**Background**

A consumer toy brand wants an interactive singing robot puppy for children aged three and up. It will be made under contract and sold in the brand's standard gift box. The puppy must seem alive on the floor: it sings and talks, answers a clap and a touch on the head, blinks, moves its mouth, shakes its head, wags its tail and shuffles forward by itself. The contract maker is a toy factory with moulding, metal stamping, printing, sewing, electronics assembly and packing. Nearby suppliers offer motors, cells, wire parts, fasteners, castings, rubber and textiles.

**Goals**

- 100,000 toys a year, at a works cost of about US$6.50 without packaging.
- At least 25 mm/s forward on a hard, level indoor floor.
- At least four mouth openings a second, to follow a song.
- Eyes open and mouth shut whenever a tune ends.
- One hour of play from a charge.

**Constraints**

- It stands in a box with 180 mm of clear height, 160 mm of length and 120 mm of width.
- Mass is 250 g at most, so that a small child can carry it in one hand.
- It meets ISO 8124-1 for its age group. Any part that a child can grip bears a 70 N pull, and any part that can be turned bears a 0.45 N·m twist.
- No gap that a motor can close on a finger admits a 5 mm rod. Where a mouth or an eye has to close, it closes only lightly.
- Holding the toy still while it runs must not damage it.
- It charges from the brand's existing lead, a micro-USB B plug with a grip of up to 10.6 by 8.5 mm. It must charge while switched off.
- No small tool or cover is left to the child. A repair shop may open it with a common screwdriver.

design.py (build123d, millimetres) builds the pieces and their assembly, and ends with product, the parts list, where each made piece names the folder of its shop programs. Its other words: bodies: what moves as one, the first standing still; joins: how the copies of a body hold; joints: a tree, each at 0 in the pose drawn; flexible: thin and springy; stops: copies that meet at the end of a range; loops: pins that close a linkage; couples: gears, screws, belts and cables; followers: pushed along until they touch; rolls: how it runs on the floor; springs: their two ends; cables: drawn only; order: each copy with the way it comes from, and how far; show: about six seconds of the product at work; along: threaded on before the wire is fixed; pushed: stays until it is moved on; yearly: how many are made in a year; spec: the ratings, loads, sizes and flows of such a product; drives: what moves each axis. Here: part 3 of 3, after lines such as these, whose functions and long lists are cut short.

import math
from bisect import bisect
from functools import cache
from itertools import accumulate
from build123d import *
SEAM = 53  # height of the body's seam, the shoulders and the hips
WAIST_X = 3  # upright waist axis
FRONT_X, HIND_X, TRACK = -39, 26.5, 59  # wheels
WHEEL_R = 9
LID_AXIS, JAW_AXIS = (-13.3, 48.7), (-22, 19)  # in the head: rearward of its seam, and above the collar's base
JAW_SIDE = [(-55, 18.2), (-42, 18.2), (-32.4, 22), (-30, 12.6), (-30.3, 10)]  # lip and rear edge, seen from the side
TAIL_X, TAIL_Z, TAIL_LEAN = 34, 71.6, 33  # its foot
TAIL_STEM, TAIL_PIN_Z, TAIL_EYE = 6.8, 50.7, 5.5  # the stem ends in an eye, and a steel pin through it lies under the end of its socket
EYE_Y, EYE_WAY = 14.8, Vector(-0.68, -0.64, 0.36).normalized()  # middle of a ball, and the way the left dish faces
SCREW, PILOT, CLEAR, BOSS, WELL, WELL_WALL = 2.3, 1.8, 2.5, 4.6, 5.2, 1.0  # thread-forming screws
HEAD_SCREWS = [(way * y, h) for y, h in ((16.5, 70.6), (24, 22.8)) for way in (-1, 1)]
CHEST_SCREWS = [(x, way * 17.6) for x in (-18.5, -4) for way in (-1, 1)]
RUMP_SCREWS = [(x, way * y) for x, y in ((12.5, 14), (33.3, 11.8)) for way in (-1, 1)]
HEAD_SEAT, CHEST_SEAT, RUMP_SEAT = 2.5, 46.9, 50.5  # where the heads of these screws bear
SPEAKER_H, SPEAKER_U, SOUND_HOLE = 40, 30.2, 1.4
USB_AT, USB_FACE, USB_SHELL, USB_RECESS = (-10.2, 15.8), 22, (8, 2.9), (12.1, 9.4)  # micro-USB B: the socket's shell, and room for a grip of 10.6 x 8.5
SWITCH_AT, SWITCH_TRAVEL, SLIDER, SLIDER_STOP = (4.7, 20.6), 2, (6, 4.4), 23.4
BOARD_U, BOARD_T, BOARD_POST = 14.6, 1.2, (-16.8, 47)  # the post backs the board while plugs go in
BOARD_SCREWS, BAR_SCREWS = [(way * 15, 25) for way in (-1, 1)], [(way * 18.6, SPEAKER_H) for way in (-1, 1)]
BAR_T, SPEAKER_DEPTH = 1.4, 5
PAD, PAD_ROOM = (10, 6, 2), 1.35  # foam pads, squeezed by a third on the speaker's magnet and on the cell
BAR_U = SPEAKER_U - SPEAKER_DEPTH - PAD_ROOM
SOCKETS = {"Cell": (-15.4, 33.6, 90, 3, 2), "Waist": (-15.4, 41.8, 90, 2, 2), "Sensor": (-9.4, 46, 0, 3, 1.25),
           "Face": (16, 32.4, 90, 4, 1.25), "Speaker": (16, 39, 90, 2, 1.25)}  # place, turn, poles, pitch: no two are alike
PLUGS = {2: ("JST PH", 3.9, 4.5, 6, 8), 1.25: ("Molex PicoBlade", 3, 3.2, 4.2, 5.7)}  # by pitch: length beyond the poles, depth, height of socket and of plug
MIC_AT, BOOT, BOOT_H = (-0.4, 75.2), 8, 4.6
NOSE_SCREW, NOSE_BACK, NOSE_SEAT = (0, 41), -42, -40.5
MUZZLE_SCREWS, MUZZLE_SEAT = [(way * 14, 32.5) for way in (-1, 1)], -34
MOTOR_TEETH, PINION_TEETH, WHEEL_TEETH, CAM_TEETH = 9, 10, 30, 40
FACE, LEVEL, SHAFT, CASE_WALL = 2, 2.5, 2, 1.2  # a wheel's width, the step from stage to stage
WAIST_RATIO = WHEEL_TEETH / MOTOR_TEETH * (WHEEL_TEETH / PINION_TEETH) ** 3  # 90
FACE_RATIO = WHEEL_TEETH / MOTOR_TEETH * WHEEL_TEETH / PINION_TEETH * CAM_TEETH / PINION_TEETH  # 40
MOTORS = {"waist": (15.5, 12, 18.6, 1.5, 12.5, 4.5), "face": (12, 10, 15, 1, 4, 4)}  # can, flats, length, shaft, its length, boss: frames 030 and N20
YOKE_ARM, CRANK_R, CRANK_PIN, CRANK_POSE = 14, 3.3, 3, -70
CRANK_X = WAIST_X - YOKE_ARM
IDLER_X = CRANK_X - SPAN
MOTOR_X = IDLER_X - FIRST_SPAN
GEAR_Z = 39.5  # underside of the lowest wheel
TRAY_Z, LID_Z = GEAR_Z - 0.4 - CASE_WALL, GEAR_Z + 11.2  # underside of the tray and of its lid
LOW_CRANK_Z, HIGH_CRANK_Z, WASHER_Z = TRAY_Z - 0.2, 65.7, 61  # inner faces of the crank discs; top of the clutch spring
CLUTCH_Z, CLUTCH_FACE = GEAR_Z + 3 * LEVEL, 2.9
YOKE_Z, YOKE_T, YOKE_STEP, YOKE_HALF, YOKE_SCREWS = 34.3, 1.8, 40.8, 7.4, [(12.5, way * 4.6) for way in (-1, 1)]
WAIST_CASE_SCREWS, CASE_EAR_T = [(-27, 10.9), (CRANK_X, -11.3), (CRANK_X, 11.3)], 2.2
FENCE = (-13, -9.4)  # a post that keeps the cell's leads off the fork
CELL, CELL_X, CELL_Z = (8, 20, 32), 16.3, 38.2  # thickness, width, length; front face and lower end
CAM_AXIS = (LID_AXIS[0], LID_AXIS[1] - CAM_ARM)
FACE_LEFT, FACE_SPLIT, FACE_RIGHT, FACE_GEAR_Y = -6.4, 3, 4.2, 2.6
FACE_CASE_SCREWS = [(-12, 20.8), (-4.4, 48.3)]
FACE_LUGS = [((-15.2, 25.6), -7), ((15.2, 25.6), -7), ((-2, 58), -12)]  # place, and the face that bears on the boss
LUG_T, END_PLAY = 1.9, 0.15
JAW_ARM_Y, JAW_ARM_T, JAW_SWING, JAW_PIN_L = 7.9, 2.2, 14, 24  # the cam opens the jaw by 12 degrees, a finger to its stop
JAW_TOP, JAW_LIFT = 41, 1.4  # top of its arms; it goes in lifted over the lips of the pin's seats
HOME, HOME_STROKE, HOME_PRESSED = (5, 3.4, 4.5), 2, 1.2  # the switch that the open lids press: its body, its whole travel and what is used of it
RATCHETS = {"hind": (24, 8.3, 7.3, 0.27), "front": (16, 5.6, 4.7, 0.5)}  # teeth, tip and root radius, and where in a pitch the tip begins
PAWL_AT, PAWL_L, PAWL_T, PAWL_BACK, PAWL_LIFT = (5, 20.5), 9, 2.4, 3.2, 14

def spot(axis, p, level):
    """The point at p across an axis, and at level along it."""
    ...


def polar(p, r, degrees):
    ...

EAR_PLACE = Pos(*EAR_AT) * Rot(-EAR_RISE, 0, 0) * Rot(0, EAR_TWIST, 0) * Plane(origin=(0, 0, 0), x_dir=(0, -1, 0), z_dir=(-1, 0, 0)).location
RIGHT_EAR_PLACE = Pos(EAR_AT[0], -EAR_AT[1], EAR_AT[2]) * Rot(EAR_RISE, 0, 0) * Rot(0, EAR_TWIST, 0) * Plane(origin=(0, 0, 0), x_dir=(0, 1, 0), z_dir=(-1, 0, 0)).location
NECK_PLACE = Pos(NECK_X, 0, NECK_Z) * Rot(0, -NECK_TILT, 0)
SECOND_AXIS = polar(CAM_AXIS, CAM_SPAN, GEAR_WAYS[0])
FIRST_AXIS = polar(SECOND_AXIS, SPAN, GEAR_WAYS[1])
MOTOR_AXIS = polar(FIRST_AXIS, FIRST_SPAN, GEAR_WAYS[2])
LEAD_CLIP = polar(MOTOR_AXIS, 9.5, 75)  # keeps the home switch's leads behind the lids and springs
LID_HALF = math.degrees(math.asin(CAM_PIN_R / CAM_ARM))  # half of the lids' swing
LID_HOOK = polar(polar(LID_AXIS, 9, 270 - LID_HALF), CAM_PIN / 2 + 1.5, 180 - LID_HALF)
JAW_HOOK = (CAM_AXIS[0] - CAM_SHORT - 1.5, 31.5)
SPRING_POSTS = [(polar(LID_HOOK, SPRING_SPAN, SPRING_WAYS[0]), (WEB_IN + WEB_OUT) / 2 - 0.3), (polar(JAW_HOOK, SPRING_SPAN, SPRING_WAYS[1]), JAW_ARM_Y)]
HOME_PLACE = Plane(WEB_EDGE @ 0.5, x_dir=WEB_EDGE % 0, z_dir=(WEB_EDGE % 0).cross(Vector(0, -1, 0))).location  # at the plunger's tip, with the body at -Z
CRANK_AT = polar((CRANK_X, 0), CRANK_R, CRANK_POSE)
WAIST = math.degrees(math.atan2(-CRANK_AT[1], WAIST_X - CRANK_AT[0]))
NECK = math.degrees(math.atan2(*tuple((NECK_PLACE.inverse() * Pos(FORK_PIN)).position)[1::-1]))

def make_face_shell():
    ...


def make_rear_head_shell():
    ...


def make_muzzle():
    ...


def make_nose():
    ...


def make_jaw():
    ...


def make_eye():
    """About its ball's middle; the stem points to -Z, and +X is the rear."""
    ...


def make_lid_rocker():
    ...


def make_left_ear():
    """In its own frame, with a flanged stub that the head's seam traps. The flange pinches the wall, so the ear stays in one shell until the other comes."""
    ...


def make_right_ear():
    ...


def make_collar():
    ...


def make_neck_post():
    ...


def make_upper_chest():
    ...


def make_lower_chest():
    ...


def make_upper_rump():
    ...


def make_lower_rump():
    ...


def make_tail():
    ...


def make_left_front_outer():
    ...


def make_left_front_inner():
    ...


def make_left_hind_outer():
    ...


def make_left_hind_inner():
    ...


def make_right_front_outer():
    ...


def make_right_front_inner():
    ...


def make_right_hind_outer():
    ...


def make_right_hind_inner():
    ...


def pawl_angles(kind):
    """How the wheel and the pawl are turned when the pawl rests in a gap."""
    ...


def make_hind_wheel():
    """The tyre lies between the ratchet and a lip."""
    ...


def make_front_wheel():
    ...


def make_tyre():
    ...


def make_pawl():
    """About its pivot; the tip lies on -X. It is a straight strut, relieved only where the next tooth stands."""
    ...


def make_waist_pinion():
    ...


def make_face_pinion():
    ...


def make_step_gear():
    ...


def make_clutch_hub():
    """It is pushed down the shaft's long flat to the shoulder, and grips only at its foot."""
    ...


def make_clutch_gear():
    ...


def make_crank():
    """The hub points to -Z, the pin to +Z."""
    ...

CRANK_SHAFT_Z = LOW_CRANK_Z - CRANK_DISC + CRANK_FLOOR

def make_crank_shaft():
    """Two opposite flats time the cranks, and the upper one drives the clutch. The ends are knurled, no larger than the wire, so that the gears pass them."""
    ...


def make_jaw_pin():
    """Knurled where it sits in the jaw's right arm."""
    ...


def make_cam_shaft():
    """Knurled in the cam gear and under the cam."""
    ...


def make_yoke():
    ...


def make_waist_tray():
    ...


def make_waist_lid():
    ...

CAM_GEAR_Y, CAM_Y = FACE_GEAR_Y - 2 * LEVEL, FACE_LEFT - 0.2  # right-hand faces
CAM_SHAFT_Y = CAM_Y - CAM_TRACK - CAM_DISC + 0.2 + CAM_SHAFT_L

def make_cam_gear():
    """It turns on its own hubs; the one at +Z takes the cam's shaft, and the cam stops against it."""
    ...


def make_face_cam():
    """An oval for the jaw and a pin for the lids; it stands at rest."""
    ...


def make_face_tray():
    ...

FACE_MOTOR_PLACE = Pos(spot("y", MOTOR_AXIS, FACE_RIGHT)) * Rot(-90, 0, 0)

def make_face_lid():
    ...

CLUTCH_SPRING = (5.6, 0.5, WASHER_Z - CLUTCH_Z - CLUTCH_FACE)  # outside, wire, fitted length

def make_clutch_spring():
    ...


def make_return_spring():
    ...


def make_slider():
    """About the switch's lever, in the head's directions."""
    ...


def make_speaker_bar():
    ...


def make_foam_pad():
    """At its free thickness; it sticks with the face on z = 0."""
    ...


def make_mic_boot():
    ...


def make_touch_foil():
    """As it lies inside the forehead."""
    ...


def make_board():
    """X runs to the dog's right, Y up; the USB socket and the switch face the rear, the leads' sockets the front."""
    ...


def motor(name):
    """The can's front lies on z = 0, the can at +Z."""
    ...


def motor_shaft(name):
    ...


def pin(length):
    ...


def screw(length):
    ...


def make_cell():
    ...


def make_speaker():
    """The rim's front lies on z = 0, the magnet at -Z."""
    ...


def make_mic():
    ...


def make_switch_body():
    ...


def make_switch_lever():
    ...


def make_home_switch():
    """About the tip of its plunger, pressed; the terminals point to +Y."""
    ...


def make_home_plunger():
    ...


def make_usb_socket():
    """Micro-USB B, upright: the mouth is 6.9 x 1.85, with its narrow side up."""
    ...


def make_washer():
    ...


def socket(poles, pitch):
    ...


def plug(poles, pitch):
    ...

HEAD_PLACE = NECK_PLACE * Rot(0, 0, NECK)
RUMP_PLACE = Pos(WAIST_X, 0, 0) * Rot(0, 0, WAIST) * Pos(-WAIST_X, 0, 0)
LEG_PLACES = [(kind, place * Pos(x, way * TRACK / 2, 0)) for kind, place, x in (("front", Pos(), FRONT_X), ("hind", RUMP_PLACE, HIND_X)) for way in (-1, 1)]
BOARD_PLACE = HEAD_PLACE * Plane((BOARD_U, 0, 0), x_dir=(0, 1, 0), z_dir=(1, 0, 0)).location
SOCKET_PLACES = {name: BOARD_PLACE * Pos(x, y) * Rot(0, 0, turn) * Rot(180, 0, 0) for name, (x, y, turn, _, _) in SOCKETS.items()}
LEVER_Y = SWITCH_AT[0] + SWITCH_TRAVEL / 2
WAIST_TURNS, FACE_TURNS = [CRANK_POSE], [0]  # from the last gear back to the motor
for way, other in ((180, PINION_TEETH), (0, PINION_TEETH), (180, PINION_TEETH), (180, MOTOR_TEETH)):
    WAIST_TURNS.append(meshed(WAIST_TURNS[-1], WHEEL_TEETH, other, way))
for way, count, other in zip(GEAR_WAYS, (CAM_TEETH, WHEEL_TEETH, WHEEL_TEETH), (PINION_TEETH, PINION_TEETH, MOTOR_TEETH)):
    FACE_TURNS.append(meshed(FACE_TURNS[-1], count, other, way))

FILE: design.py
RETURN_SPRINGS = [(spot("y", hook, y), spot("y", post, y)) for hook, (post, y) in zip((LID_HOOK, JAW_HOOK), SPRING_POSTS)]


def across(p, y, turn=0):
    """Lays a piece's Z toward the dog's left."""
    return Pos(spot("y", p, y)) * Rot(90, 0, turn)


def facing(axis, p, level, way):
    """Lays a piece's Z along an axis."""
    return Plane(spot(axis, p, level), z_dir=spot(axis, (0, 0), way)).location


if __name__ == "__main__":
    step_gear, crank, pawl, eye, tyre, return_spring = make_step_gear(), make_crank(), make_pawl(), make_eye(), make_tyre(), make_return_spring()
    front_wheel, hind_wheel, foam_pad = make_front_wheel(), make_hind_wheel(), make_foam_pad()
    screw_6, screw_8, screw_16, pin_12, pin_14, pin_18 = screw(6), screw(8), screw(16), pin(12), pin(14), pin(18)
    wheel_places = [place * across((0, WHEEL_R), 0, pawl_angles(kind)[0]) for kind, place in LEG_PLACES]
    assembly = Compound(children=[
        Pos() * make_lower_chest(),  # Lower chest-1
        Pos() * make_upper_chest(),  # Upper chest-1
        HEAD_PLACE * make_collar(),  # Collar-1
        LEG_PLACES[0][1] * make_left_front_outer(),  # Left front outer-1
        LEG_PLACES[0][1] * make_left_front_inner(),  # Left front inner-1
        LEG_PLACES[1][1] * make_right_front_outer(),  # Right front outer-1
        LEG_PLACES[1][1] * make_right_front_inner(),  # Right front inner-1
        LEG_PLACES[2][1] * make_left_hind_outer(),  # Left hind outer-1
        LEG_PLACES[2][1] * make_left_hind_inner(),  # Left hind inner-1
        LEG_PLACES[3][1] * make_right_hind_outer(),  # Right hind outer-1
        LEG_PLACES[3][1] * make_right_hind_inner(),  # Right hind inner-1
        *[place * front_wheel for place in wheel_places[:2]],  # Front wheel
        *[place * hind_wheel for place in wheel_places[2:]],  # Hind wheel
        *[place * tyre for place in wheel_places[2:]],  # Tyre
        *[place * across(PAWL_AT, 0, pawl_angles(kind)[1]) * pawl for kind, place in LEG_PLACES],  # Pawl
        *[place * across((0, WHEEL_R), 9) * pin_18 for _, place in LEG_PLACES],  # Wheel pin
        Pos() * make_waist_tray(),  # Waist tray-1
        Pos() * make_waist_lid(),  # Waist lid-1
        Pos(MOTOR_X, 0, LID_Z + CASE_WALL) * motor("waist"),  # Waist motor-1
        Pos(MOTOR_X, 0, LID_Z + CASE_WALL) * motor_shaft("waist"),  # Waist motor shaft-1
        Pos(MOTOR_X, 0, GEAR_Z + FACE + 0.4) * Rot(0, 0, WAIST_TURNS[4]) * Rot(180, 0, 0) * make_waist_pinion(),  # Waist pinion-1
        *[Pos(x, 0, GEAR_Z + k * LEVEL) * Rot(0, 0, WAIST_TURNS[3 - k]) * step_gear for k, x in enumerate((IDLER_X, CRANK_X, IDLER_X))],  # Step gear
        Pos(IDLER_X, 0, TRAY_Z - 0.4) * pin_14,  # Idler pin-1
        Pos(CRANK_X, 0, CRANK_SHAFT_Z) * Rot(0, 0, CRANK_POSE) * make_crank_shaft(),  # Crank shaft-1
        Pos(CRANK_X, 0, CLUTCH_Z) * Rot(0, 0, CRANK_POSE + 180) * make_clutch_hub(),  # Clutch hub-1
        Pos(CRANK_X, 0, CLUTCH_Z) * Rot(0, 0, CRANK_POSE) * make_clutch_gear(),  # Clutch gear-1
        Pos(CRANK_X, 0, WASHER_Z - CLUTCH_SPRING[2]) * make_clutch_spring(),  # Clutch spring-1
        Pos(CRANK_X, 0, WASHER_Z) * make_washer(),  # Washer-1
        Pos(CRANK_X, 0, LOW_CRANK_Z) * Rot(0, 0, CRANK_POSE) * Rot(180, 0, 0) * crank,  # Crank-1
        Pos(CRANK_X, 0, HIGH_CRANK_Z) * Rot(0, 0, CRANK_POSE + 180) * crank,  # Crank-2
        *[facing("z", p, LID_Z + CASE_EAR_T, 1) * screw_8 for p in WAIST_CASE_SCREWS],  # Case screw
        *[facing("z", p, CHEST_SEAT, -1) * screw_16 for p in CHEST_SCREWS],  # Chest screw
        RUMP_PLACE * make_lower_rump(),  # Lower rump-1
        RUMP_PLACE * make_upper_rump(),  # Upper rump-1
        RUMP_PLACE * make_yoke(),  # Yoke-1
        RUMP_PLACE * make_tail(),  # Tail-1
        RUMP_PLACE * across((TAIL_X, TAIL_PIN_Z), 7) * pin_14,  # Tail pin-1
        RUMP_PLACE * Pos(CELL_X, 0, CELL_Z) * make_cell(),  # Cell-1
        *[RUMP_PLACE * Plane((CELL_X + CELL[0] + PAD_ROOM, 0, z), x_dir=(0, 1, 0), z_dir=(-1, 0, 0)).location * foam_pad for z in (SEAM - 9.5, SEAM + 9.5)],  # Foam pad
        *[RUMP_PLACE * facing("z", p, YOKE_STEP + YOKE_T, 1) * screw_8 for p in YOKE_SCREWS],  # Yoke screw
        *[RUMP_PLACE * facing("z", p, RUMP_SEAT, -1) * screw_8 for p in RUMP_SCREWS],  # Rump screw
        HEAD_PLACE * make_neck_post(),  # Neck post-1
        HEAD_PLACE * make_face_shell(),  # Face shell-1
        HEAD_PLACE * make_rear_head_shell(),  # Rear head shell-1
        HEAD_PLACE * make_muzzle(),  # Muzzle-1
        HEAD_PLACE * make_nose(),  # Nose-1
        HEAD_PLACE * make_jaw(),  # Jaw-1
        HEAD_PLACE * make_lid_rocker(),  # Lid rocker-1
        *[HEAD_PLACE * Pos(spot("y", LID_AXIS, way * EYE_Y)) * Rot(-90 * way, 0, 0) * eye for way in (-1, 1)],  # Eye
        HEAD_PLACE * EAR_PLACE * make_left_ear(),  # Left ear-1
        HEAD_PLACE * RIGHT_EAR_PLACE * make_right_ear(),  # Right ear-1
        HEAD_PLACE * make_face_tray(),  # Face tray-1
        HEAD_PLACE * make_face_lid(),  # Face lid-1
        HEAD_PLACE * FACE_MOTOR_PLACE * motor("face"),  # Face motor-1
        HEAD_PLACE * FACE_MOTOR_PLACE * motor_shaft("face"),  # Face motor shaft-1
        HEAD_PLACE * across(MOTOR_AXIS, FACE_GEAR_Y + 0.2, FACE_TURNS[3]) * make_face_pinion(),  # Face pinion-1
        *[HEAD_PLACE * across(p, FACE_GEAR_Y - k * LEVEL, FACE_TURNS[2 - k]) * step_gear for k, p in enumerate((FIRST_AXIS, SECOND_AXIS))],  # Step gear
        *[HEAD_PLACE * across(p, FACE_RIGHT + 1.2) * pin_12 for p in (FIRST_AXIS, SECOND_AXIS)],  # Gear pin
        HEAD_PLACE * across(CAM_AXIS, CAM_GEAR_Y) * make_cam_gear(),  # Cam gear-1
        HEAD_PLACE * across(CAM_AXIS, CAM_SHAFT_Y) * make_cam_shaft(),  # Cam shaft-1
        HEAD_PLACE * across(CAM_AXIS, CAM_Y) * make_face_cam(),  # Face cam-1
        HEAD_PLACE * HOME_PLACE * make_home_switch(),  # Home switch-1
        HEAD_PLACE * HOME_PLACE * make_home_plunger(),  # Home plunger-1
        HEAD_PLACE * across(JAW_AXIS, JAW_PIN_L / 2) * make_jaw_pin(),  # Jaw pin-1
        *[HEAD_PLACE * Plane(hook + (post - hook).normalized() * 1.5, z_dir=post - hook).location * return_spring for hook, post in RETURN_SPRINGS],  # Return spring
        *[HEAD_PLACE * facing("y", p, FACE_RIGHT, 1) * screw_8 for p in FACE_CASE_SCREWS],  # Case screw
        *[HEAD_PLACE * facing("x", p, seat + LUG_T, 1) * screw_8 for p, seat in FACE_LUGS],  # Lug screw
        *[HEAD_PLACE * facing("x", p, MUZZLE_SEAT, 1) * screw_8 for p in MUZZLE_SCREWS],  # Muzzle screw
        HEAD_PLACE * facing("x", NOSE_SCREW, NOSE_SEAT, 1) * screw_8,  # Nose screw-1
        *[HEAD_PLACE * facing("x", p, HEAD_SEAT, 1) * screw_8 for p in HEAD_SCREWS],  # Head screw
        HEAD_PLACE * Pos(MIC_AT[0], 0, MIC_AT[1]) * make_mic_boot(),  # Mic boot-1
        HEAD_PLACE * Pos(MIC_AT[0], 0, MIC_AT[1] + 0.9) * make_mic(),  # Microphone-1
        HEAD_PLACE * make_touch_foil(),  # Touch foil-1
        HEAD_PLACE * Plane((SPEAKER_U, 0, SPEAKER_H), x_dir=(0, 1, 0), z_dir=(1, 0, 0)).location * make_speaker(),  # Speaker-1
        HEAD_PLACE * Plane((BAR_U, 0, SPEAKER_H), x_dir=(0, 1, 0), z_dir=(1, 0, 0)).location * make_speaker_bar(),  # Speaker bar-1
        HEAD_PLACE * Plane((BAR_U, 0, SPEAKER_H), x_dir=(0, 1, 0), z_dir=(1, 0, 0)).location * foam_pad,  # Foam pad-3

        *[HEAD_PLACE * facing("x", p, BAR_U - BAR_T, -1) * screw_6 for p in BAR_SCREWS],  # Bar screw
        BOARD_PLACE * make_board(),  # Board-1
        BOARD_PLACE * Pos(*USB_AT, BOARD_T) * make_usb_socket(),  # USB socket-1
        BOARD_PLACE * Pos(*SWITCH_AT, BOARD_T) * make_switch_body(),  # Switch body-1
        BOARD_PLACE * Pos(LEVER_Y, SWITCH_AT[1], BOARD_T) * make_switch_lever(),  # Switch lever-1
        HEAD_PLACE * Pos(0, LEVER_Y, SWITCH_AT[1]) * make_slider(),  # Slider-1
        *[HEAD_PLACE * facing("x", p, BOARD_U, -1) * screw_6 for p in BOARD_SCREWS],  # Board screw
        SOCKET_PLACES["Cell"] * socket(*SOCKETS["Cell"][3:]),  # Cell socket-1
        SOCKET_PLACES["Cell"] * plug(*SOCKETS["Cell"][3:]),  # Cell plug-1
        SOCKET_PLACES["Waist"] * socket(*SOCKETS["Waist"][3:]),  # Waist socket-1
        SOCKET_PLACES["Waist"] * plug(*SOCKETS["Waist"][3:]),  # Waist plug-1
        SOCKET_PLACES["Sensor"] * socket(*SOCKETS["Sensor"][3:]),  # Sensor socket-1
        SOCKET_PLACES["Sensor"] * plug(*SOCKETS["Sensor"][3:]),  # Sensor plug-1
        SOCKET_PLACES["Face"] * socket(*SOCKETS["Face"][3:]),  # Face socket-1
        SOCKET_PLACES["Face"] * plug(*SOCKETS["Face"][3:]),  # Face plug-1
        SOCKET_PLACES["Speaker"] * socket(*SOCKETS["Speaker"][3:]),  # Speaker socket-1
        SOCKET_PLACES["Speaker"] * plug(*SOCKETS["Speaker"][3:]),  # Speaker plug-1
    ])


# ---------------------------------------------------------------- product
def at(place, *p):
    return list((place * Pos(*p)).position)


def toward(place, *v):
    return list((place * Pos(*v)).position - place.position)


def copies(name, *numbers):
    return [f"{name}-{n}" for n in numbers or (1,)]


def made(names, material, finish):
    return {n: {"folder": n.lower().replace(" ", "_"), "material": material, "finish": finish} for n in names}


def hinge(name, on, moves, place, point, axis, **more):
    return {"name": name, "type": "hinge", "on": on, "moves": moves, "at": at(place, *point), "axis": toward(place, *axis), **more}


def put(names, way=None, travel=30, **more):
    return {"put": names if isinstance(names, list) else [names], **({"from": way, "travel": travel} if way else {}), **more}


PALE, DEEP, BLACK, WHITE = "#fbb9da plastic", "#fc5ba6 plastic", "#17161c plastic", "white plastic"
LEG_NAMES = [f"{side} {kind}" for kind in ("front", "hind") for side in ("Left", "Right")]
SOCKET_COPIES, PLUG_COPIES = ([f"{name} {half}-1" for name in SOCKETS] for half in ("socket", "plug"))
WHEELS = copies("Front wheel", 1, 2) + copies("Hind wheel", 1, 2)
UP, DOWN, WORLD = [0, 0, 1], [0, 0, -1], Pos()
REAR, AHEAD, RIGHT, LEFT, ABOVE, BELOW = (toward(HEAD_PLACE, *v) for v in ((1, 0, 0), (-1, 0, 0), (0, 1, 0), (0, -1, 0), (0, 0, 1), (0, 0, -1)))
SWING = math.degrees(math.asin(CRANK_R / YOKE_ARM))
WAIST_MOTOR = "brushed DC motor 030, 3.7 V, 13000 rpm, 0.8 A stalled, knurled shaft, with 100 nF across its terminals"
FACE_MOTOR = "brushed DC motor N20, 3.7 V, 7500 rpm, 0.3 A stalled, knurled shaft, with 100 nF across its terminals"
SWITCH = "slide switch SS-12D07, 0.5 A"
DETECTOR = f"miniature leaf switch with plunger, normally open, makes after 0.5 of its {HOME_STROKE} mm travel, 0.2 N, 5 V 10 mA, 1,000,000 operations"
HIND_TURN = math.radians(2 * SWING) * (WAIST_X - FRONT_X) / (HIND_X - FRONT_X)  # of the rump over the floor, in one stroke
STRIDE = 2 * (HIND_TURN * TRACK / 2 - math.pi * WHEEL_R / RATCHETS["hind"][0])  # a cycle's advance: two strokes about a locked wheel, each less half a tooth


def leg_steps(k):
    name, inward = LEG_NAMES[k], toward(LEG_PLACES[k][1], 0, 1 - 2 * (k % 2), 0)
    wheel_steps = [put(WHEELS[k], inward)] if k < 2 else [
        {"group": f"tyred {k}", "steps": [put(WHEELS[k]), put(f"Tyre-{k - 1}", toward(RUMP_PLACE, 0, 1, 0), 12)]}, put(f"@tyred {k}", inward)]
    wheel_steps.insert(len(wheel_steps) * (k % 2), put(f"Pawl-{k + 1}", inward))  # the ratchets all lie on the left
    return {"group": name, "steps": [put(f"{name} outer-1"), put(f"Wheel pin-{k + 1}", inward), *wheel_steps, put(f"{name} inner-1", inward)]}


def hung(k):
    """A leg comes in from the side and drops into the seam."""
    return put(f"@{LEG_NAMES[k]}", path=[[0, 0, 5], toward(LEG_PLACES[k][1], 0, 40 * (k % 2) - 20, 0)])


def lead(colour, first, last, *points):
    """A 28 AWG lead through points (body, x, y, z) in that body's own frame; it leaves along first and arrives along last."""
    frames = {"chest": WORLD, "rump": RUMP_PLACE, "head": HEAD_PLACE}
    way = [Vector(at(frames[name], *p)) for name, *p in points]
    ahead = [Vector(toward(frames[points[0][0]], *first)), *((b - a).normalized() + (c - b).normalized() for a, b, c in zip(way, way[1:], way[2:])), Vector(toward(frames[points[-1][0]], *last))]
    return {"d": 0.8, "finish": f"{colour} plastic", "through": [[name, list(p), list(v.normalized())] for (name, *_), p, v in zip(points, way, ahead)]}


def pole(name, k):
    """Where a lead enters its plug."""
    y, h, turn, poles, pitch = SOCKETS[name]
    return ("head", BOARD_U - PLUGS[pitch][4], *polar((y, h), (k - (poles - 1) / 2) * pitch, turn))


def spare(start, end, centre, r, *angles):
    """A coil of spare length that lies in the rear shell, well off the seam, so that the face lifts away with its leads plugged in."""
    return [("head", start + (end - start) * k / (len(angles) - 1), *polar(centre, r, angle)) for k, angle in enumerate(angles)]


def cell_lead(k, colour):
    """Down into a slack loop beside the waist's pivot, behind the fence, and up the neck."""
    return lead(colour, (-1, 0, 0), (1, 0, 0), ("rump", CELL_X + 1, k - 7, CELL_Z + CELL[2] - 2), ("rump", CELL_X - 3.5, k - 7.5, 63), ("rump", 11.4, k - 8, 52),
                ("rump", 6, 1.1 * k - 12.6, 45.4 + k * 0.6), ("chest", 2.2, k - 12, 52), ("chest", -1.5, k - 12.6, 61.5), ("chest", FENCE[0], FENCE[1] - 3.6 + k, 68),
                ("chest", -21.5 + 0.7 * k, 0.8 * k - 10.4, 71), ("head", k * 1.1 - 1, -3.2, -5.2 + k * 0.2), ("head", k * 1.1 - 0.6, -2, 1), ("head", 0.6, k * 1.1 - 3, 13.5),
                ("head", 3.4, k * 0.6 - 10.5, 19.5 + k * 0.9), ("head", 2.6 - k * 0.9, -14.5, 28), pole("Cell", 2 - k))


def waist_lead(k, colour):
    y = MOTORS["waist"][0] * (0.6 * k - 0.3)
    return lead(colour, (0.8, -0.12 * y, 0.3), (1, 0, 0), ("chest", MOTOR_X + 0.6, y, LID_Z + CASE_WALL + MOTORS["waist"][2] + 0.9), ("head", -2.2, 2.2 * k - 1.1, -1.5), ("head", -2 - 0.7 * k, 2 * k - 1.6, 13.5),
                ("head", 0.2 - k, -11, 18 + k * 0.6), ("head", -0.4 - k, -17, 28), ("head", 1.6 - k, -17, 38.5 + k), pole("Waist", 1 - k))


def face_lead(k, colour):
    """Poles 0 and 1 come from the motor; 2 and 3 from the home switch, over the gear case and through its clip."""
    (u, h), y = MOTOR_AXIS, FACE_RIGHT + MOTORS["face"][2] + 1.3
    if k < 2:
        first, start = (0, 1, 0), [("head", u, y, h + MOTORS["face"][0] * (0.3 - 0.6 * k))]
    else:
        terminal = (HOME_PLACE * Pos(2.4 * k - 6, HOME[1] / 2 + 1.2, 1 - HOME_STROKE + HOME_PRESSED - HOME[2])).position
        clip_u, clip_h = LEAD_CLIP[0] + 0.9 * (k - 2.5), LEAD_CLIP[1]
        first, start = (0.3, -1, 0), [("head", *terminal), ("head", 4.6 + k * 0.5, -14.5, 50.5 + k * 0.8), *(("head", clip_u, y, clip_h) for y in (-6, FACE_RIGHT + 4)), ("head", clip_u, 21, clip_h - 2)]
    off, turn = 0.9 * (k // 2), 0.9 * (k % 2)
    return lead(colour, first, (1, 0, 0), *start, *spare(8 + off, 3 + off, (28.2, 38), 7.6 - turn, *range(20, -521, -90)), ("head", 3.4 + off, 18.2, pole("Face", k)[3]), pole("Face", k))


def speaker_lead(k, colour):
    return lead(colour, (-1, 0.5, 0), (1, 0, 0), ("head", SPEAKER_U - 3.9, 1.5 - 3 * k, SPEAKER_H + 8.9), ("head", 21.5, 8, 47.5 + k), ("head", 19, 18.5, 44 + k), ("head", 12, 20.4, 38.6 + k),
                ("head", 6.2, 18.2, 38.4 + k), pole("Speaker", k))


def sensor_lead(k, colour, first, *start):
    return lead(colour, first, (1, 0, 0), *start, ("head", 9.5, -8 - k * 0.6, 64 + k), ("head", 10, -19 - k * 0.6, 55 + k * 0.7), *spare(9.5, 5, (-27, 45), 5 + k * 0.9, *range(100, 371, 90)),
                ("head", 4.6 + k * 0.3, -15, 50.4 - k * 0.9), pole("Sensor", 2 - k))


# Rails: VBUS, 5 V 0.2 A from the USB socket to the charger; VBAT, 3.7 V 1.5 A from the cell (two leads and its thermistor's, through waist and neck);
#   VSW, VBAT behind the fuse, Q1 and Q5, which the slide switch (the only stop) cuts with both motors and the amplifier; 3 V 30 mA from U2 for the logic.
# Waist motor, 0.8 A stalled: Q3, two leads through the neck. Face motor, 0.3 A stalled: Q4 and the shunt R13, two leads. Speaker, 0.5 W: amplifier U5, two leads.
# Microphone: Q2 and the controller's converter, two leads. Touch foil: U6, one lead. Home switch: the controller's pin 2, two leads in the face motor's plug.
# There are no brakes or encoders: the moves are timed, and the face motor runs until the home switch says that the eyes are open and the mouth shut.
# The controller cuts that motor when R13 shows over 0.2 A for 0.3 s, or when the switch is silent for 1.5 s, and does not try again until the next tune.
CABLES = [
    *(cell_lead(k, colour) for k, colour in enumerate(("white", "black", "red"))),
    *(waist_lead(k, colour) for k, colour in enumerate(("black", "red"))),
    *(face_lead(k, colour) for k, colour in enumerate(("red", "black", "blue", "green"))),
    *(speaker_lead(k, colour) for k, colour in enumerate(("white", "grey"))),
    *(sensor_lead(k + 1, colour, (1, 0, 0), ("head", MIC_AT[0] + 1.6, y, MIC_AT[1] + 0.5), ("head", MIC_AT[0] + 4.4, y, MIC_AT[1] + 0.4), ("head", 9.4, y - 1.4, MIC_AT[1] - 2.6))
      for k, (colour, y) in enumerate((("black", 1.5), ("red", -1.5)))),
    sensor_lead(0, "yellow", (1, 0, 0.1), ("head", -22, -7, 70), ("head", -12, -7.6, 70.8), ("head", 0, -7, 69.5)),
]

product = {
    "name": "Singing robot puppy",
    "yearly": 100000,
    "pieces": {
        **made(["Lower chest", "Upper chest", "Lower rump", "Upper rump", "Face shell", "Rear head shell", "Slider", "Speaker bar"], "ABS", PALE),
        **made(["Neck post"], "PA6", PALE),
        **made(["Waist tray", "Waist lid"], "PA6", BLACK),
        **made([f"{n} {half}" for n in LEG_NAMES for half in ("outer", "inner")] + ["Muzzle", "Jaw"], "ABS", DEEP),
        **made(["Collar", "Nose", "Lid rocker", "Face tray", "Face lid"], "ABS", BLACK),
        **made(["Eye"], "ABS", "#0c2a52 plastic"),
        **made(["Left ear", "Right ear", "Tail"], "TPE", "#fc6fbd plastic"),  # Shore 85 A, firm enough for the tail to stand
        **made(["Front wheel", "Hind wheel"], "acetal (POM)", DEEP),
        **made(["Pawl", "Step gear", "Clutch hub", "Crank", "Face cam"], "acetal (POM)", WHITE),
        **made(["Waist pinion", "Face pinion", "Clutch gear", "Cam gear", "Yoke"], "PA6", "#efe8d2 plastic"),
        **made(["Tyre"], "rubber NR", "black rubber"),
        **made(["Mic boot"], "silicone", "black rubber"),
        **made(["Crank shaft", "Cam shaft", "Jaw pin"], "cold-heading steel C10C", "steel"),
        **made(["Clutch spring", "Return spring"], "spring steel", "steel"),
        **made(["Board"], "FR4", "green"),
        **{f"{n} screw": {"bought": f"TAPPING {SCREW}x{length}"} for length, names in (
            (6, ("Bar", "Board")), (8, ("Case", "Yoke", "Rump", "Lug", "Muzzle", "Nose", "Head")), (16, ("Chest",))) for n in names},
        **{f"{n} pin": {"bought": f"ISO2338 {SHAFT}x{length}"} for n, length in (("Wheel", 18), ("Idler", 14), ("Tail", 14), ("Gear", 12))},
        "Washer": {"bought": "ISO7089 M2.5"},
        "Waist motor": {"bought": WAIST_MOTOR, "material": "steel", "finish": "zinc steel", "grams": 10.5},
        "Waist motor shaft": {"bought": WAIST_MOTOR, "material": "steel", "finish": "steel"},
        "Face motor": {"bought": FACE_MOTOR, "material": "steel", "finish": "zinc steel", "grams": 5},
        "Face motor shaft": {"bought": FACE_MOTOR, "material": "steel", "finish": "steel"},
        "Cell": {"bought": "lithium pouch cell 802030, 3.7 V, 0.4 Ah, 8 x 20 x 32, with protection board and thermistor", "material": "cell in aluminium foil", "finish": "aluminium", "grams": 9},
        "Speaker": {"bought": "toy speaker 2805, 8 ohm, 0.5 W", "material": "zinc steel", "finish": "zinc steel", "grams": 5.5},
        "Foam pad": {"bought": "self-adhesive foam pad {} x {} x {}".format(*PAD), "material": "foam", "finish": "black", "grams": 0.02},
        "Microphone": {"bought": "electret microphone 6027, -42 dB", "material": "aluminium", "finish": "aluminium", "grams": 0.25},
        "Touch foil": {"bought": "self-adhesive copper foil tape 18 x 12", "material": "copper", "finish": "copper", "grams": 0.15, "flexible": True},
        "USB socket": {"bought": "micro-USB B socket, upright, 5 V 1 A", "material": "stainless steel", "finish": "blackened steel", "grams": 0.3},
        **{f"{name} {half}": {"bought": f"{PLUGS[pitch][0]} {half}, {poles} poles, pitch {pitch}", "material": "PA66", "finish": "white plastic", "grams": round(0.03 * poles * pitch, 2)}
           for name, (*_, poles, pitch) in SOCKETS.items() for half in ("socket", "plug")},
        "Switch body": {"bought": SWITCH, "material": "zinc steel", "finish": "zinc steel", "grams": 0.37},
        "Switch lever": {"bought": SWITCH, "material": "pom", "finish": "black plastic", "grams": 0.04},
        "Home switch": {"bought": DETECTOR, "material": "PA66", "finish": "black plastic", "grams": 0.12},
        "Home plunger": {"bought": DETECTOR, "material": "pom", "finish": "white plastic", "grams": 0.01},
    },
    "bodies": {
        "chest": ["Lower chest-1"],
        "rump": ["Lower rump-1", "Upper rump-1", "Yoke-1", "Tail-1", "Tail pin-1", "Cell-1", *copies("Foam pad", 1, 2), *copies("Yoke screw", 1, 2), *copies("Rump screw", 1, 2, 3, 4), *copies("Wheel pin", 3, 4),
                 *(f"{n} {half}-1" for n in LEG_NAMES[2:] for half in ("outer", "inner"))],
        "head": ["Neck post-1", "Collar-1", "Face shell-1", "Rear head shell-1", "Muzzle-1", "Nose-1", "Left ear-1", "Right ear-1", "Face tray-1", "Face lid-1", "Face motor-1",
                 "Nose screw-1", "Mic boot-1", "Microphone-1", "Touch foil-1", "Speaker-1", "Speaker bar-1", "Foam pad-3", "Board-1", "USB socket-1", "Switch body-1", "Home switch-1",
                 *(c for n in ("Eye", "Gear pin", "Return spring", "Muzzle screw", "Bar screw", "Board screw") for c in copies(n, 1, 2)),
                 *copies("Lug screw", 1, 2, 3), *copies("Case screw", 4, 5), *copies("Head screw", 1, 2, 3, 4), *SOCKET_COPIES, *PLUG_COPIES],
        "jaw": ["Jaw-1", "Jaw pin-1"], "lids": ["Lid rocker-1"], "slider": ["Slider-1", "Switch lever-1"], "plunger": ["Home plunger-1"],
        "crank": ["Crank shaft-1", "Clutch hub-1", "Clutch gear-1", "Clutch spring-1", "Washer-1", *copies("Crank", 1, 2)],
        "cam": ["Cam gear-1", "Cam shaft-1", "Face cam-1"],
        "waist rotor": ["Waist motor shaft-1", "Waist pinion-1"], "face rotor": ["Face motor shaft-1", "Face pinion-1"],
        **{f"gear {k}": [f"Step gear-{k}"] for k in range(1, 6)},
        **{f"wheel {k + 1}": [WHEELS[k]] + [f"Tyre-{k - 1}"] * (k > 1) for k in range(4)},
        **{f"pawl {k}": [f"Pawl-{k}"] for k in range(1, 5)},
    },
    "joins": [
        *([f"{n} outer-1", f"{n} inner-1", "glue"] for n in LEG_NAMES),
        *([c, "Crank shaft-1", "press"] for c in ("Clutch hub-1", "Crank-1", "Crank-2")), ["Collar-1", "Neck post-1", "press"],
        ["Waist pinion-1", "Waist motor shaft-1", "press"], ["Face pinion-1", "Face motor shaft-1", "press"], *([c, "Cam shaft-1", "press"] for c in ("Cam gear-1", "Face cam-1")),
        ["Waist motor-1", "Waist lid-1", "glue"], ["Face motor-1", "Face lid-1", "glue"], ["Jaw pin-1", "Jaw-1", "press"],
        ["Eye-1", "Face tray-1", "glue"], ["Eye-2", "Face lid-1", "glue"], ["Home switch-1", "Face tray-1", "glue"], ["Tail-1", "Upper rump-1", "press"], ["Tail pin-1", "Tail-1", "press"],
        ["Tyre-1", "Hind wheel-1", "press"], ["Tyre-2", "Hind wheel-2", "press"], ["Microphone-1", "Mic boot-1", "press"],
        *(["Lid rocker-1", eye, "snap"] for eye in copies("Eye", 1, 2)),
        ["Slider-1", "Switch lever-1", "press"],  # a light push fit; the slider's flange behind the wall is what keeps it in
        ["Foam pad-1", "Lower rump-1", "glue"], ["Foam pad-2", "Upper rump-1", "glue"], ["Touch foil-1", "Face shell-1", "glue"], ["Foam pad-3", "Speaker bar-1", "glue"],
        *([c, "Board-1", "solder"] for c in ("USB socket-1", "Switch body-1", *SOCKET_COPIES)),
        *([a, b, "press"] for a, b in zip(PLUG_COPIES, SOCKET_COPIES)),  # keyed plugs with a friction lock, which come out by hand
    ],
    "joints": [
        hinge("crank", "chest", "crank", WORLD, (CRANK_X, 0, CLUTCH_Z), UP),
        hinge("waist", "chest", "rump", WORLD, (WAIST_X, 0, SEAM), UP, range=[-SWING - WAIST, SWING - WAIST]),
        hinge("neck", "chest", "head", NECK_PLACE, (0, 0, 0), UP, range=[-2 * NECK - 0.4, 0.4]),
        *(hinge(f"gear {k + 1}", "chest", f"gear {k + 1}", WORLD, (x, 0, GEAR_Z + k * LEVEL), UP) for k, x in enumerate((IDLER_X, CRANK_X, IDLER_X))),
        hinge("waist rotor", "chest", "waist rotor", WORLD, (MOTOR_X, 0, LID_Z), UP),
        *(hinge(n, "head", n, HEAD_PLACE, spot("y", p, 0), (0, -1, 0)) for n, p in (("cam", CAM_AXIS), ("gear 5", SECOND_AXIS), ("gear 4", FIRST_AXIS), ("face rotor", MOTOR_AXIS))),
        hinge("eyelids", "head", "lids", HEAD_PLACE, spot("y", LID_AXIS, 0), (0, -1, 0), range=[0, 2 * LID_HALF]),
        hinge("jaw", "head", "jaw", HEAD_PLACE, spot("y", JAW_AXIS, 0), (0, -1, 0), range=[0, JAW_SWING]),
        {"name": "power", "type": "slide", "on": "head", "moves": "slider", "at": at(BOARD_PLACE, *SWITCH_AT, 5), "axis": LEFT, "range": [0, SWITCH_TRAVEL]},
        {"name": "home", "type": "slide", "on": "head", "moves": "plunger", "at": at(HEAD_PLACE * HOME_PLACE, 0, 0, -2), "axis": toward(HEAD_PLACE * HOME_PLACE, 0, 0, 1), "range": [0, HOME_PRESSED]},
        *(hinge(f"wheel {k + 1}", ("chest", "rump")[k // 2], f"wheel {k + 1}", place, (0, 0, WHEEL_R), (0, -1, 0)) for k, (_, place) in enumerate(LEG_PLACES)),
        *(hinge(f"pawl {k + 1}", ("chest", "rump")[k // 2], f"pawl {k + 1}", place, spot("y", PAWL_AT, 0), (0, 1, 0), range=[0, PAWL_LIFT]) for k, (_, place) in enumerate(LEG_PLACES)),
    ],
    "stops": [{"joint": "jaw", "at": JAW_SWING, "between": ["Jaw-1", "Muzzle-1"]},
              *({"joint": f"pawl {k + 1}", "at": PAWL_LIFT, "between": [f"Pawl-{k + 1}", f"{n} {('outer', 'inner')[k % 2]}-1"]} for k, n in enumerate(LEG_NAMES))],
    "loops": [
        {"between": ["rump", "crank"], "type": "slot", "at": [*CRANK_AT, YOKE_Z + YOKE_T / 2], "axis": UP, "along": toward(RUMP_PLACE, 1, 0, 0)},
    ],
    "couples": [
        {"follows": "gear 3", "drive": "crank", "ratio": -WHEEL_TEETH / PINION_TEETH, "between": ["Step gear-3", "Clutch gear-1"]},
        {"follows": "gear 2", "drive": "gear 3", "ratio": -WHEEL_TEETH / PINION_TEETH, "between": ["Step gear-2", "Step gear-3"]},
        {"follows": "gear 1", "drive": "gear 2", "ratio": -WHEEL_TEETH / PINION_TEETH, "between": ["Step gear-1", "Step gear-2"]},
        {"follows": "waist rotor", "drive": "gear 1", "ratio": -WHEEL_TEETH / MOTOR_TEETH, "between": ["Waist pinion-1", "Step gear-1"]},
        {"follows": "gear 5", "drive": "cam", "ratio": -CAM_TEETH / PINION_TEETH, "between": ["Step gear-5", "Cam gear-1"]},
        {"follows": "gear 4", "drive": "gear 5", "ratio": -WHEEL_TEETH / PINION_TEETH, "between": ["Step gear-4", "Step gear-5"]},
        {"follows": "face rotor", "drive": "gear 4", "ratio": -WHEEL_TEETH / MOTOR_TEETH, "between": ["Face pinion-1", "Step gear-4"]},
    ],
    "followers": [
        {"joint": "neck", "between": ["Neck post-1", "Crank-2"], "pushed": True},
        {"joint": "eyelids", "between": ["Lid rocker-1", "Face cam-1"], "toward": 1},
        {"joint": "jaw", "between": ["Jaw-1", "Face cam-1"], "toward": -1},
        {"joint": "home", "between": ["Home plunger-1", "Lid rocker-1"], "toward": 1},
        *({"joint": f"pawl {k + 1}", "between": [f"Pawl-{k + 1}", WHEELS[k]], "toward": -1} for k in range(4)),
    ],
    "springs": [{"copy": f"Return spring-{k + 1}", "from": [moved, at(HEAD_PLACE, *hook)], "to": ["head", at(HEAD_PLACE, *post)]}
                for k, (moved, (hook, post)) in enumerate(zip(("lids", "jaw"), RETURN_SPRINGS))],
    "drives": [  # the motors give 0.35 mN m at 10500 rpm and 0.12 mN m at 6750 rpm, each stage passes 0.9; the clutch limits the crank's peak
        {"joint": "crank", "by": ["Waist motor-1", "Waist motor shaft-1"], "rated": 0.00035 * WAIST_RATIO * 0.9 ** 4, "peak": 0.027, "speed": 10500 * 6 / WAIST_RATIO},
        {"joint": "cam", "by": ["Face motor-1", "Face motor shaft-1"], "rated": 0.00012 * FACE_RATIO * 0.9 ** 3, "peak": 0.0012 * FACE_RATIO * 0.9 ** 3, "speed": 6750 * 6 / FACE_RATIO},
    ],
    "rolls": {"along": [-1, 0, 0], "wheels": [[f"wheel {k + 1}", (WHEELS[:2] + copies("Tyre", 1, 2))[k]] for k in range(4)]},  # forward only, and driven by the waist's swing
    "cables": CABLES,
    "order": [
        {"group": "waist gearbox", "steps": [
            {"group": "crankshaft", "steps": [put("Crank-1"), put("Crank shaft-1", UP, 12)]},
            put("Waist tray-1"), put("@crankshaft", DOWN, 40), put("Idler pin-1", UP),
            *(put(c, UP) for c in (*copies("Step gear", 1, 2, 3), "Clutch hub-1", "Clutch gear-1", "Clutch spring-1", "Washer-1")),  # the free spring ends 2.6 below the shaft's end
            {"group": "waist motor", "steps": [put("Waist lid-1"), put(["Waist motor-1", "Waist motor shaft-1"], UP, 40), put("Waist pinion-1", DOWN, 10)]},
            put("@waist motor", UP), put(copies("Case screw", 1, 2, 3), UP), put("Crank-2", UP, 12)]},
        *(leg_steps(k) for k in range(4)),
        {"group": "back", "steps": [put("Upper rump-1"), put("Tail-1", UP), put("Tail pin-1", toward(RUMP_PLACE, 0, 1, 0)), put("Foam pad-2", DOWN)]},
        {"group": "rump", "steps": [
            put("Lower rump-1"), put("Yoke-1", UP), put(copies("Yoke screw", 1, 2), UP), put("Foam pad-1", UP), put("Cell-1", UP, 40), *(hung(k) for k in (2, 3)),
            put("@waist gearbox", UP, 40), put("@back", UP, 40), put(copies("Rump screw", 1, 2, 3, 4), DOWN)]},
        {"group": "shoulders", "steps": [put("Upper chest-1"), put("Neck post-1", BELOW, 40), put("Collar-1", ABOVE)]},
        {"group": "snout", "steps": [put("Muzzle-1"), put("Nose-1", AHEAD), put("Nose screw-1", REAR)]},
        {"group": "face gearbox", "steps": [
            {"group": "camshaft", "steps": [put("Cam gear-1"), put("Cam shaft-1", LEFT, 12)]},
            put("Face tray-1"), put(copies("Gear pin", 1, 2), RIGHT), put("@camshaft", RIGHT), put("Step gear-5", RIGHT), put("Step gear-4", RIGHT),
            {"group": "face motor", "steps": [put("Face lid-1"), put(["Face motor-1", "Face motor shaft-1"], RIGHT), put("Face pinion-1", LEFT, 10)]},
            put("@face motor", RIGHT), put(copies("Case screw", 4, 5), RIGHT), put("Face cam-1", LEFT, 12), put(["Home switch-1", "Home plunger-1"], LEFT, 12),
            put("Eye-1", LEFT), put("Eye-2", RIGHT), put("Lid rocker-1", ABOVE, 45), put("Return spring-1", REAR)]},
        {"group": "pinned jaw", "steps": [put("Jaw-1"), put("Jaw pin-1", RIGHT)]},
        {"group": "microphone", "steps": [put("Mic boot-1"), put("Microphone-1", BELOW, 10)]},
        {"group": "face", "steps": [
            put("Face shell-1"), put("Touch foil-1", REAR), put("@microphone", REAR), put("@pinned jaw", path=[toward(HEAD_PLACE, 0, 0, JAW_LIFT), toward(HEAD_PLACE, -40, 0, 0)]),
            put("@snout", AHEAD), put(copies("Muzzle screw", 1, 2), REAR, 45), put("@face gearbox", REAR, 50), put(copies("Lug screw", 1, 2, 3), REAR), put("Return spring-2", REAR)]},
        {"group": "electronics", "steps": [put("Board-1"), put("USB socket-1", REAR), put(["Switch body-1", "Switch lever-1"], REAR), put(SOCKET_COPIES, AHEAD), put("Slider-1", REAR)]},
        {"group": "padded bar", "steps": [put("Speaker bar-1"), put("Foam pad-3", REAR, 10)]},
        {"group": "back of the head", "steps": [
            put("Rear head shell-1"), put("Speaker-1", AHEAD, 40), put("@padded bar", AHEAD, 40), put(copies("Bar screw", 1, 2), AHEAD, 40),
            put("@electronics", AHEAD, 40), put(copies("Board screw", 1, 2), AHEAD), put("Speaker plug-1", AHEAD)]},
        put("Lower chest-1"), *(hung(k) for k in (0, 1)), put("@rump", UP, 60),
        put("@shoulders", UP, 40), put(copies("Chest screw", 1, 2, 3, 4), DOWN),  # the cell's plug and then the motor's go up through the neck first
        put("@back of the head", REAR, 30), put(["Left ear-1", "Right ear-1"], AHEAD),  # the shell hangs on the neck's flats, with all its sockets open to the front
        *(put(f"{name} plug-1", AHEAD) for name in ("Waist", "Face", "Sensor", "Cell")),  # the face waits 80 ahead on its long leads
        put("@face", AHEAD, 50), put(copies("Head screw", 1, 2, 3, 4), REAR, 40),
    ],
    "show": [
        {"move": {"cam": 360}, "seconds": 1.2},
        {"move": {"crank": 1080, "cam": 1080, "roll": round(3 * STRIDE)}, "seconds": 3, "steady": True},
        {"move": {"crank": 1800, "cam": 1440, "roll": round(5 * STRIDE)}, "seconds": 1.8, "steady": True},
    ],
    "spec": {
        "grams": 220, "volts": 3.7, "run_hours": 1, "size": [None, None, 160],
        "loads": [  # a child's pull and twist, as toys are tested
            {"on": "Nose-1", "newtons": 70, "way": AHEAD}, {"on": "Tail-1", "newtons": 70, "way": UP, "at": at(RUMP_PLACE, TAIL_X + 2.5, 0, TAIL_Z + 4)},
            {"on": "Jaw-1", "newtons": 70, "way": BELOW, "at": at(HEAD_PLACE, -45, 0, JAW_SIDE[0][1])},
            *({"on": f"{side} ear-1", "newtons": 70, "way": toward(HEAD_PLACE * place, 1, 0, 0), "at": at(HEAD_PLACE * place, 5, 0, 0)} for side, place in (("Left", EAR_PLACE), ("Right", RIGHT_EAR_PLACE))),
            *({"on": f"{n} outer-1", "newtons": 70, "way": DOWN, "at": at(place, 0, 0, 15)} for n, (_, place) in zip(LEG_NAMES, LEG_PLACES)),
            {"on": "Left front outer-1", "newtons": 70, "way": [0, -1, 0], "at": at(LEG_PLACES[0][1], 0, 0, 15)},
            {"joint": "neck", "newton_metres": 0.45}, {"joint": "waist", "newton_metres": 0.45}],
    },
}
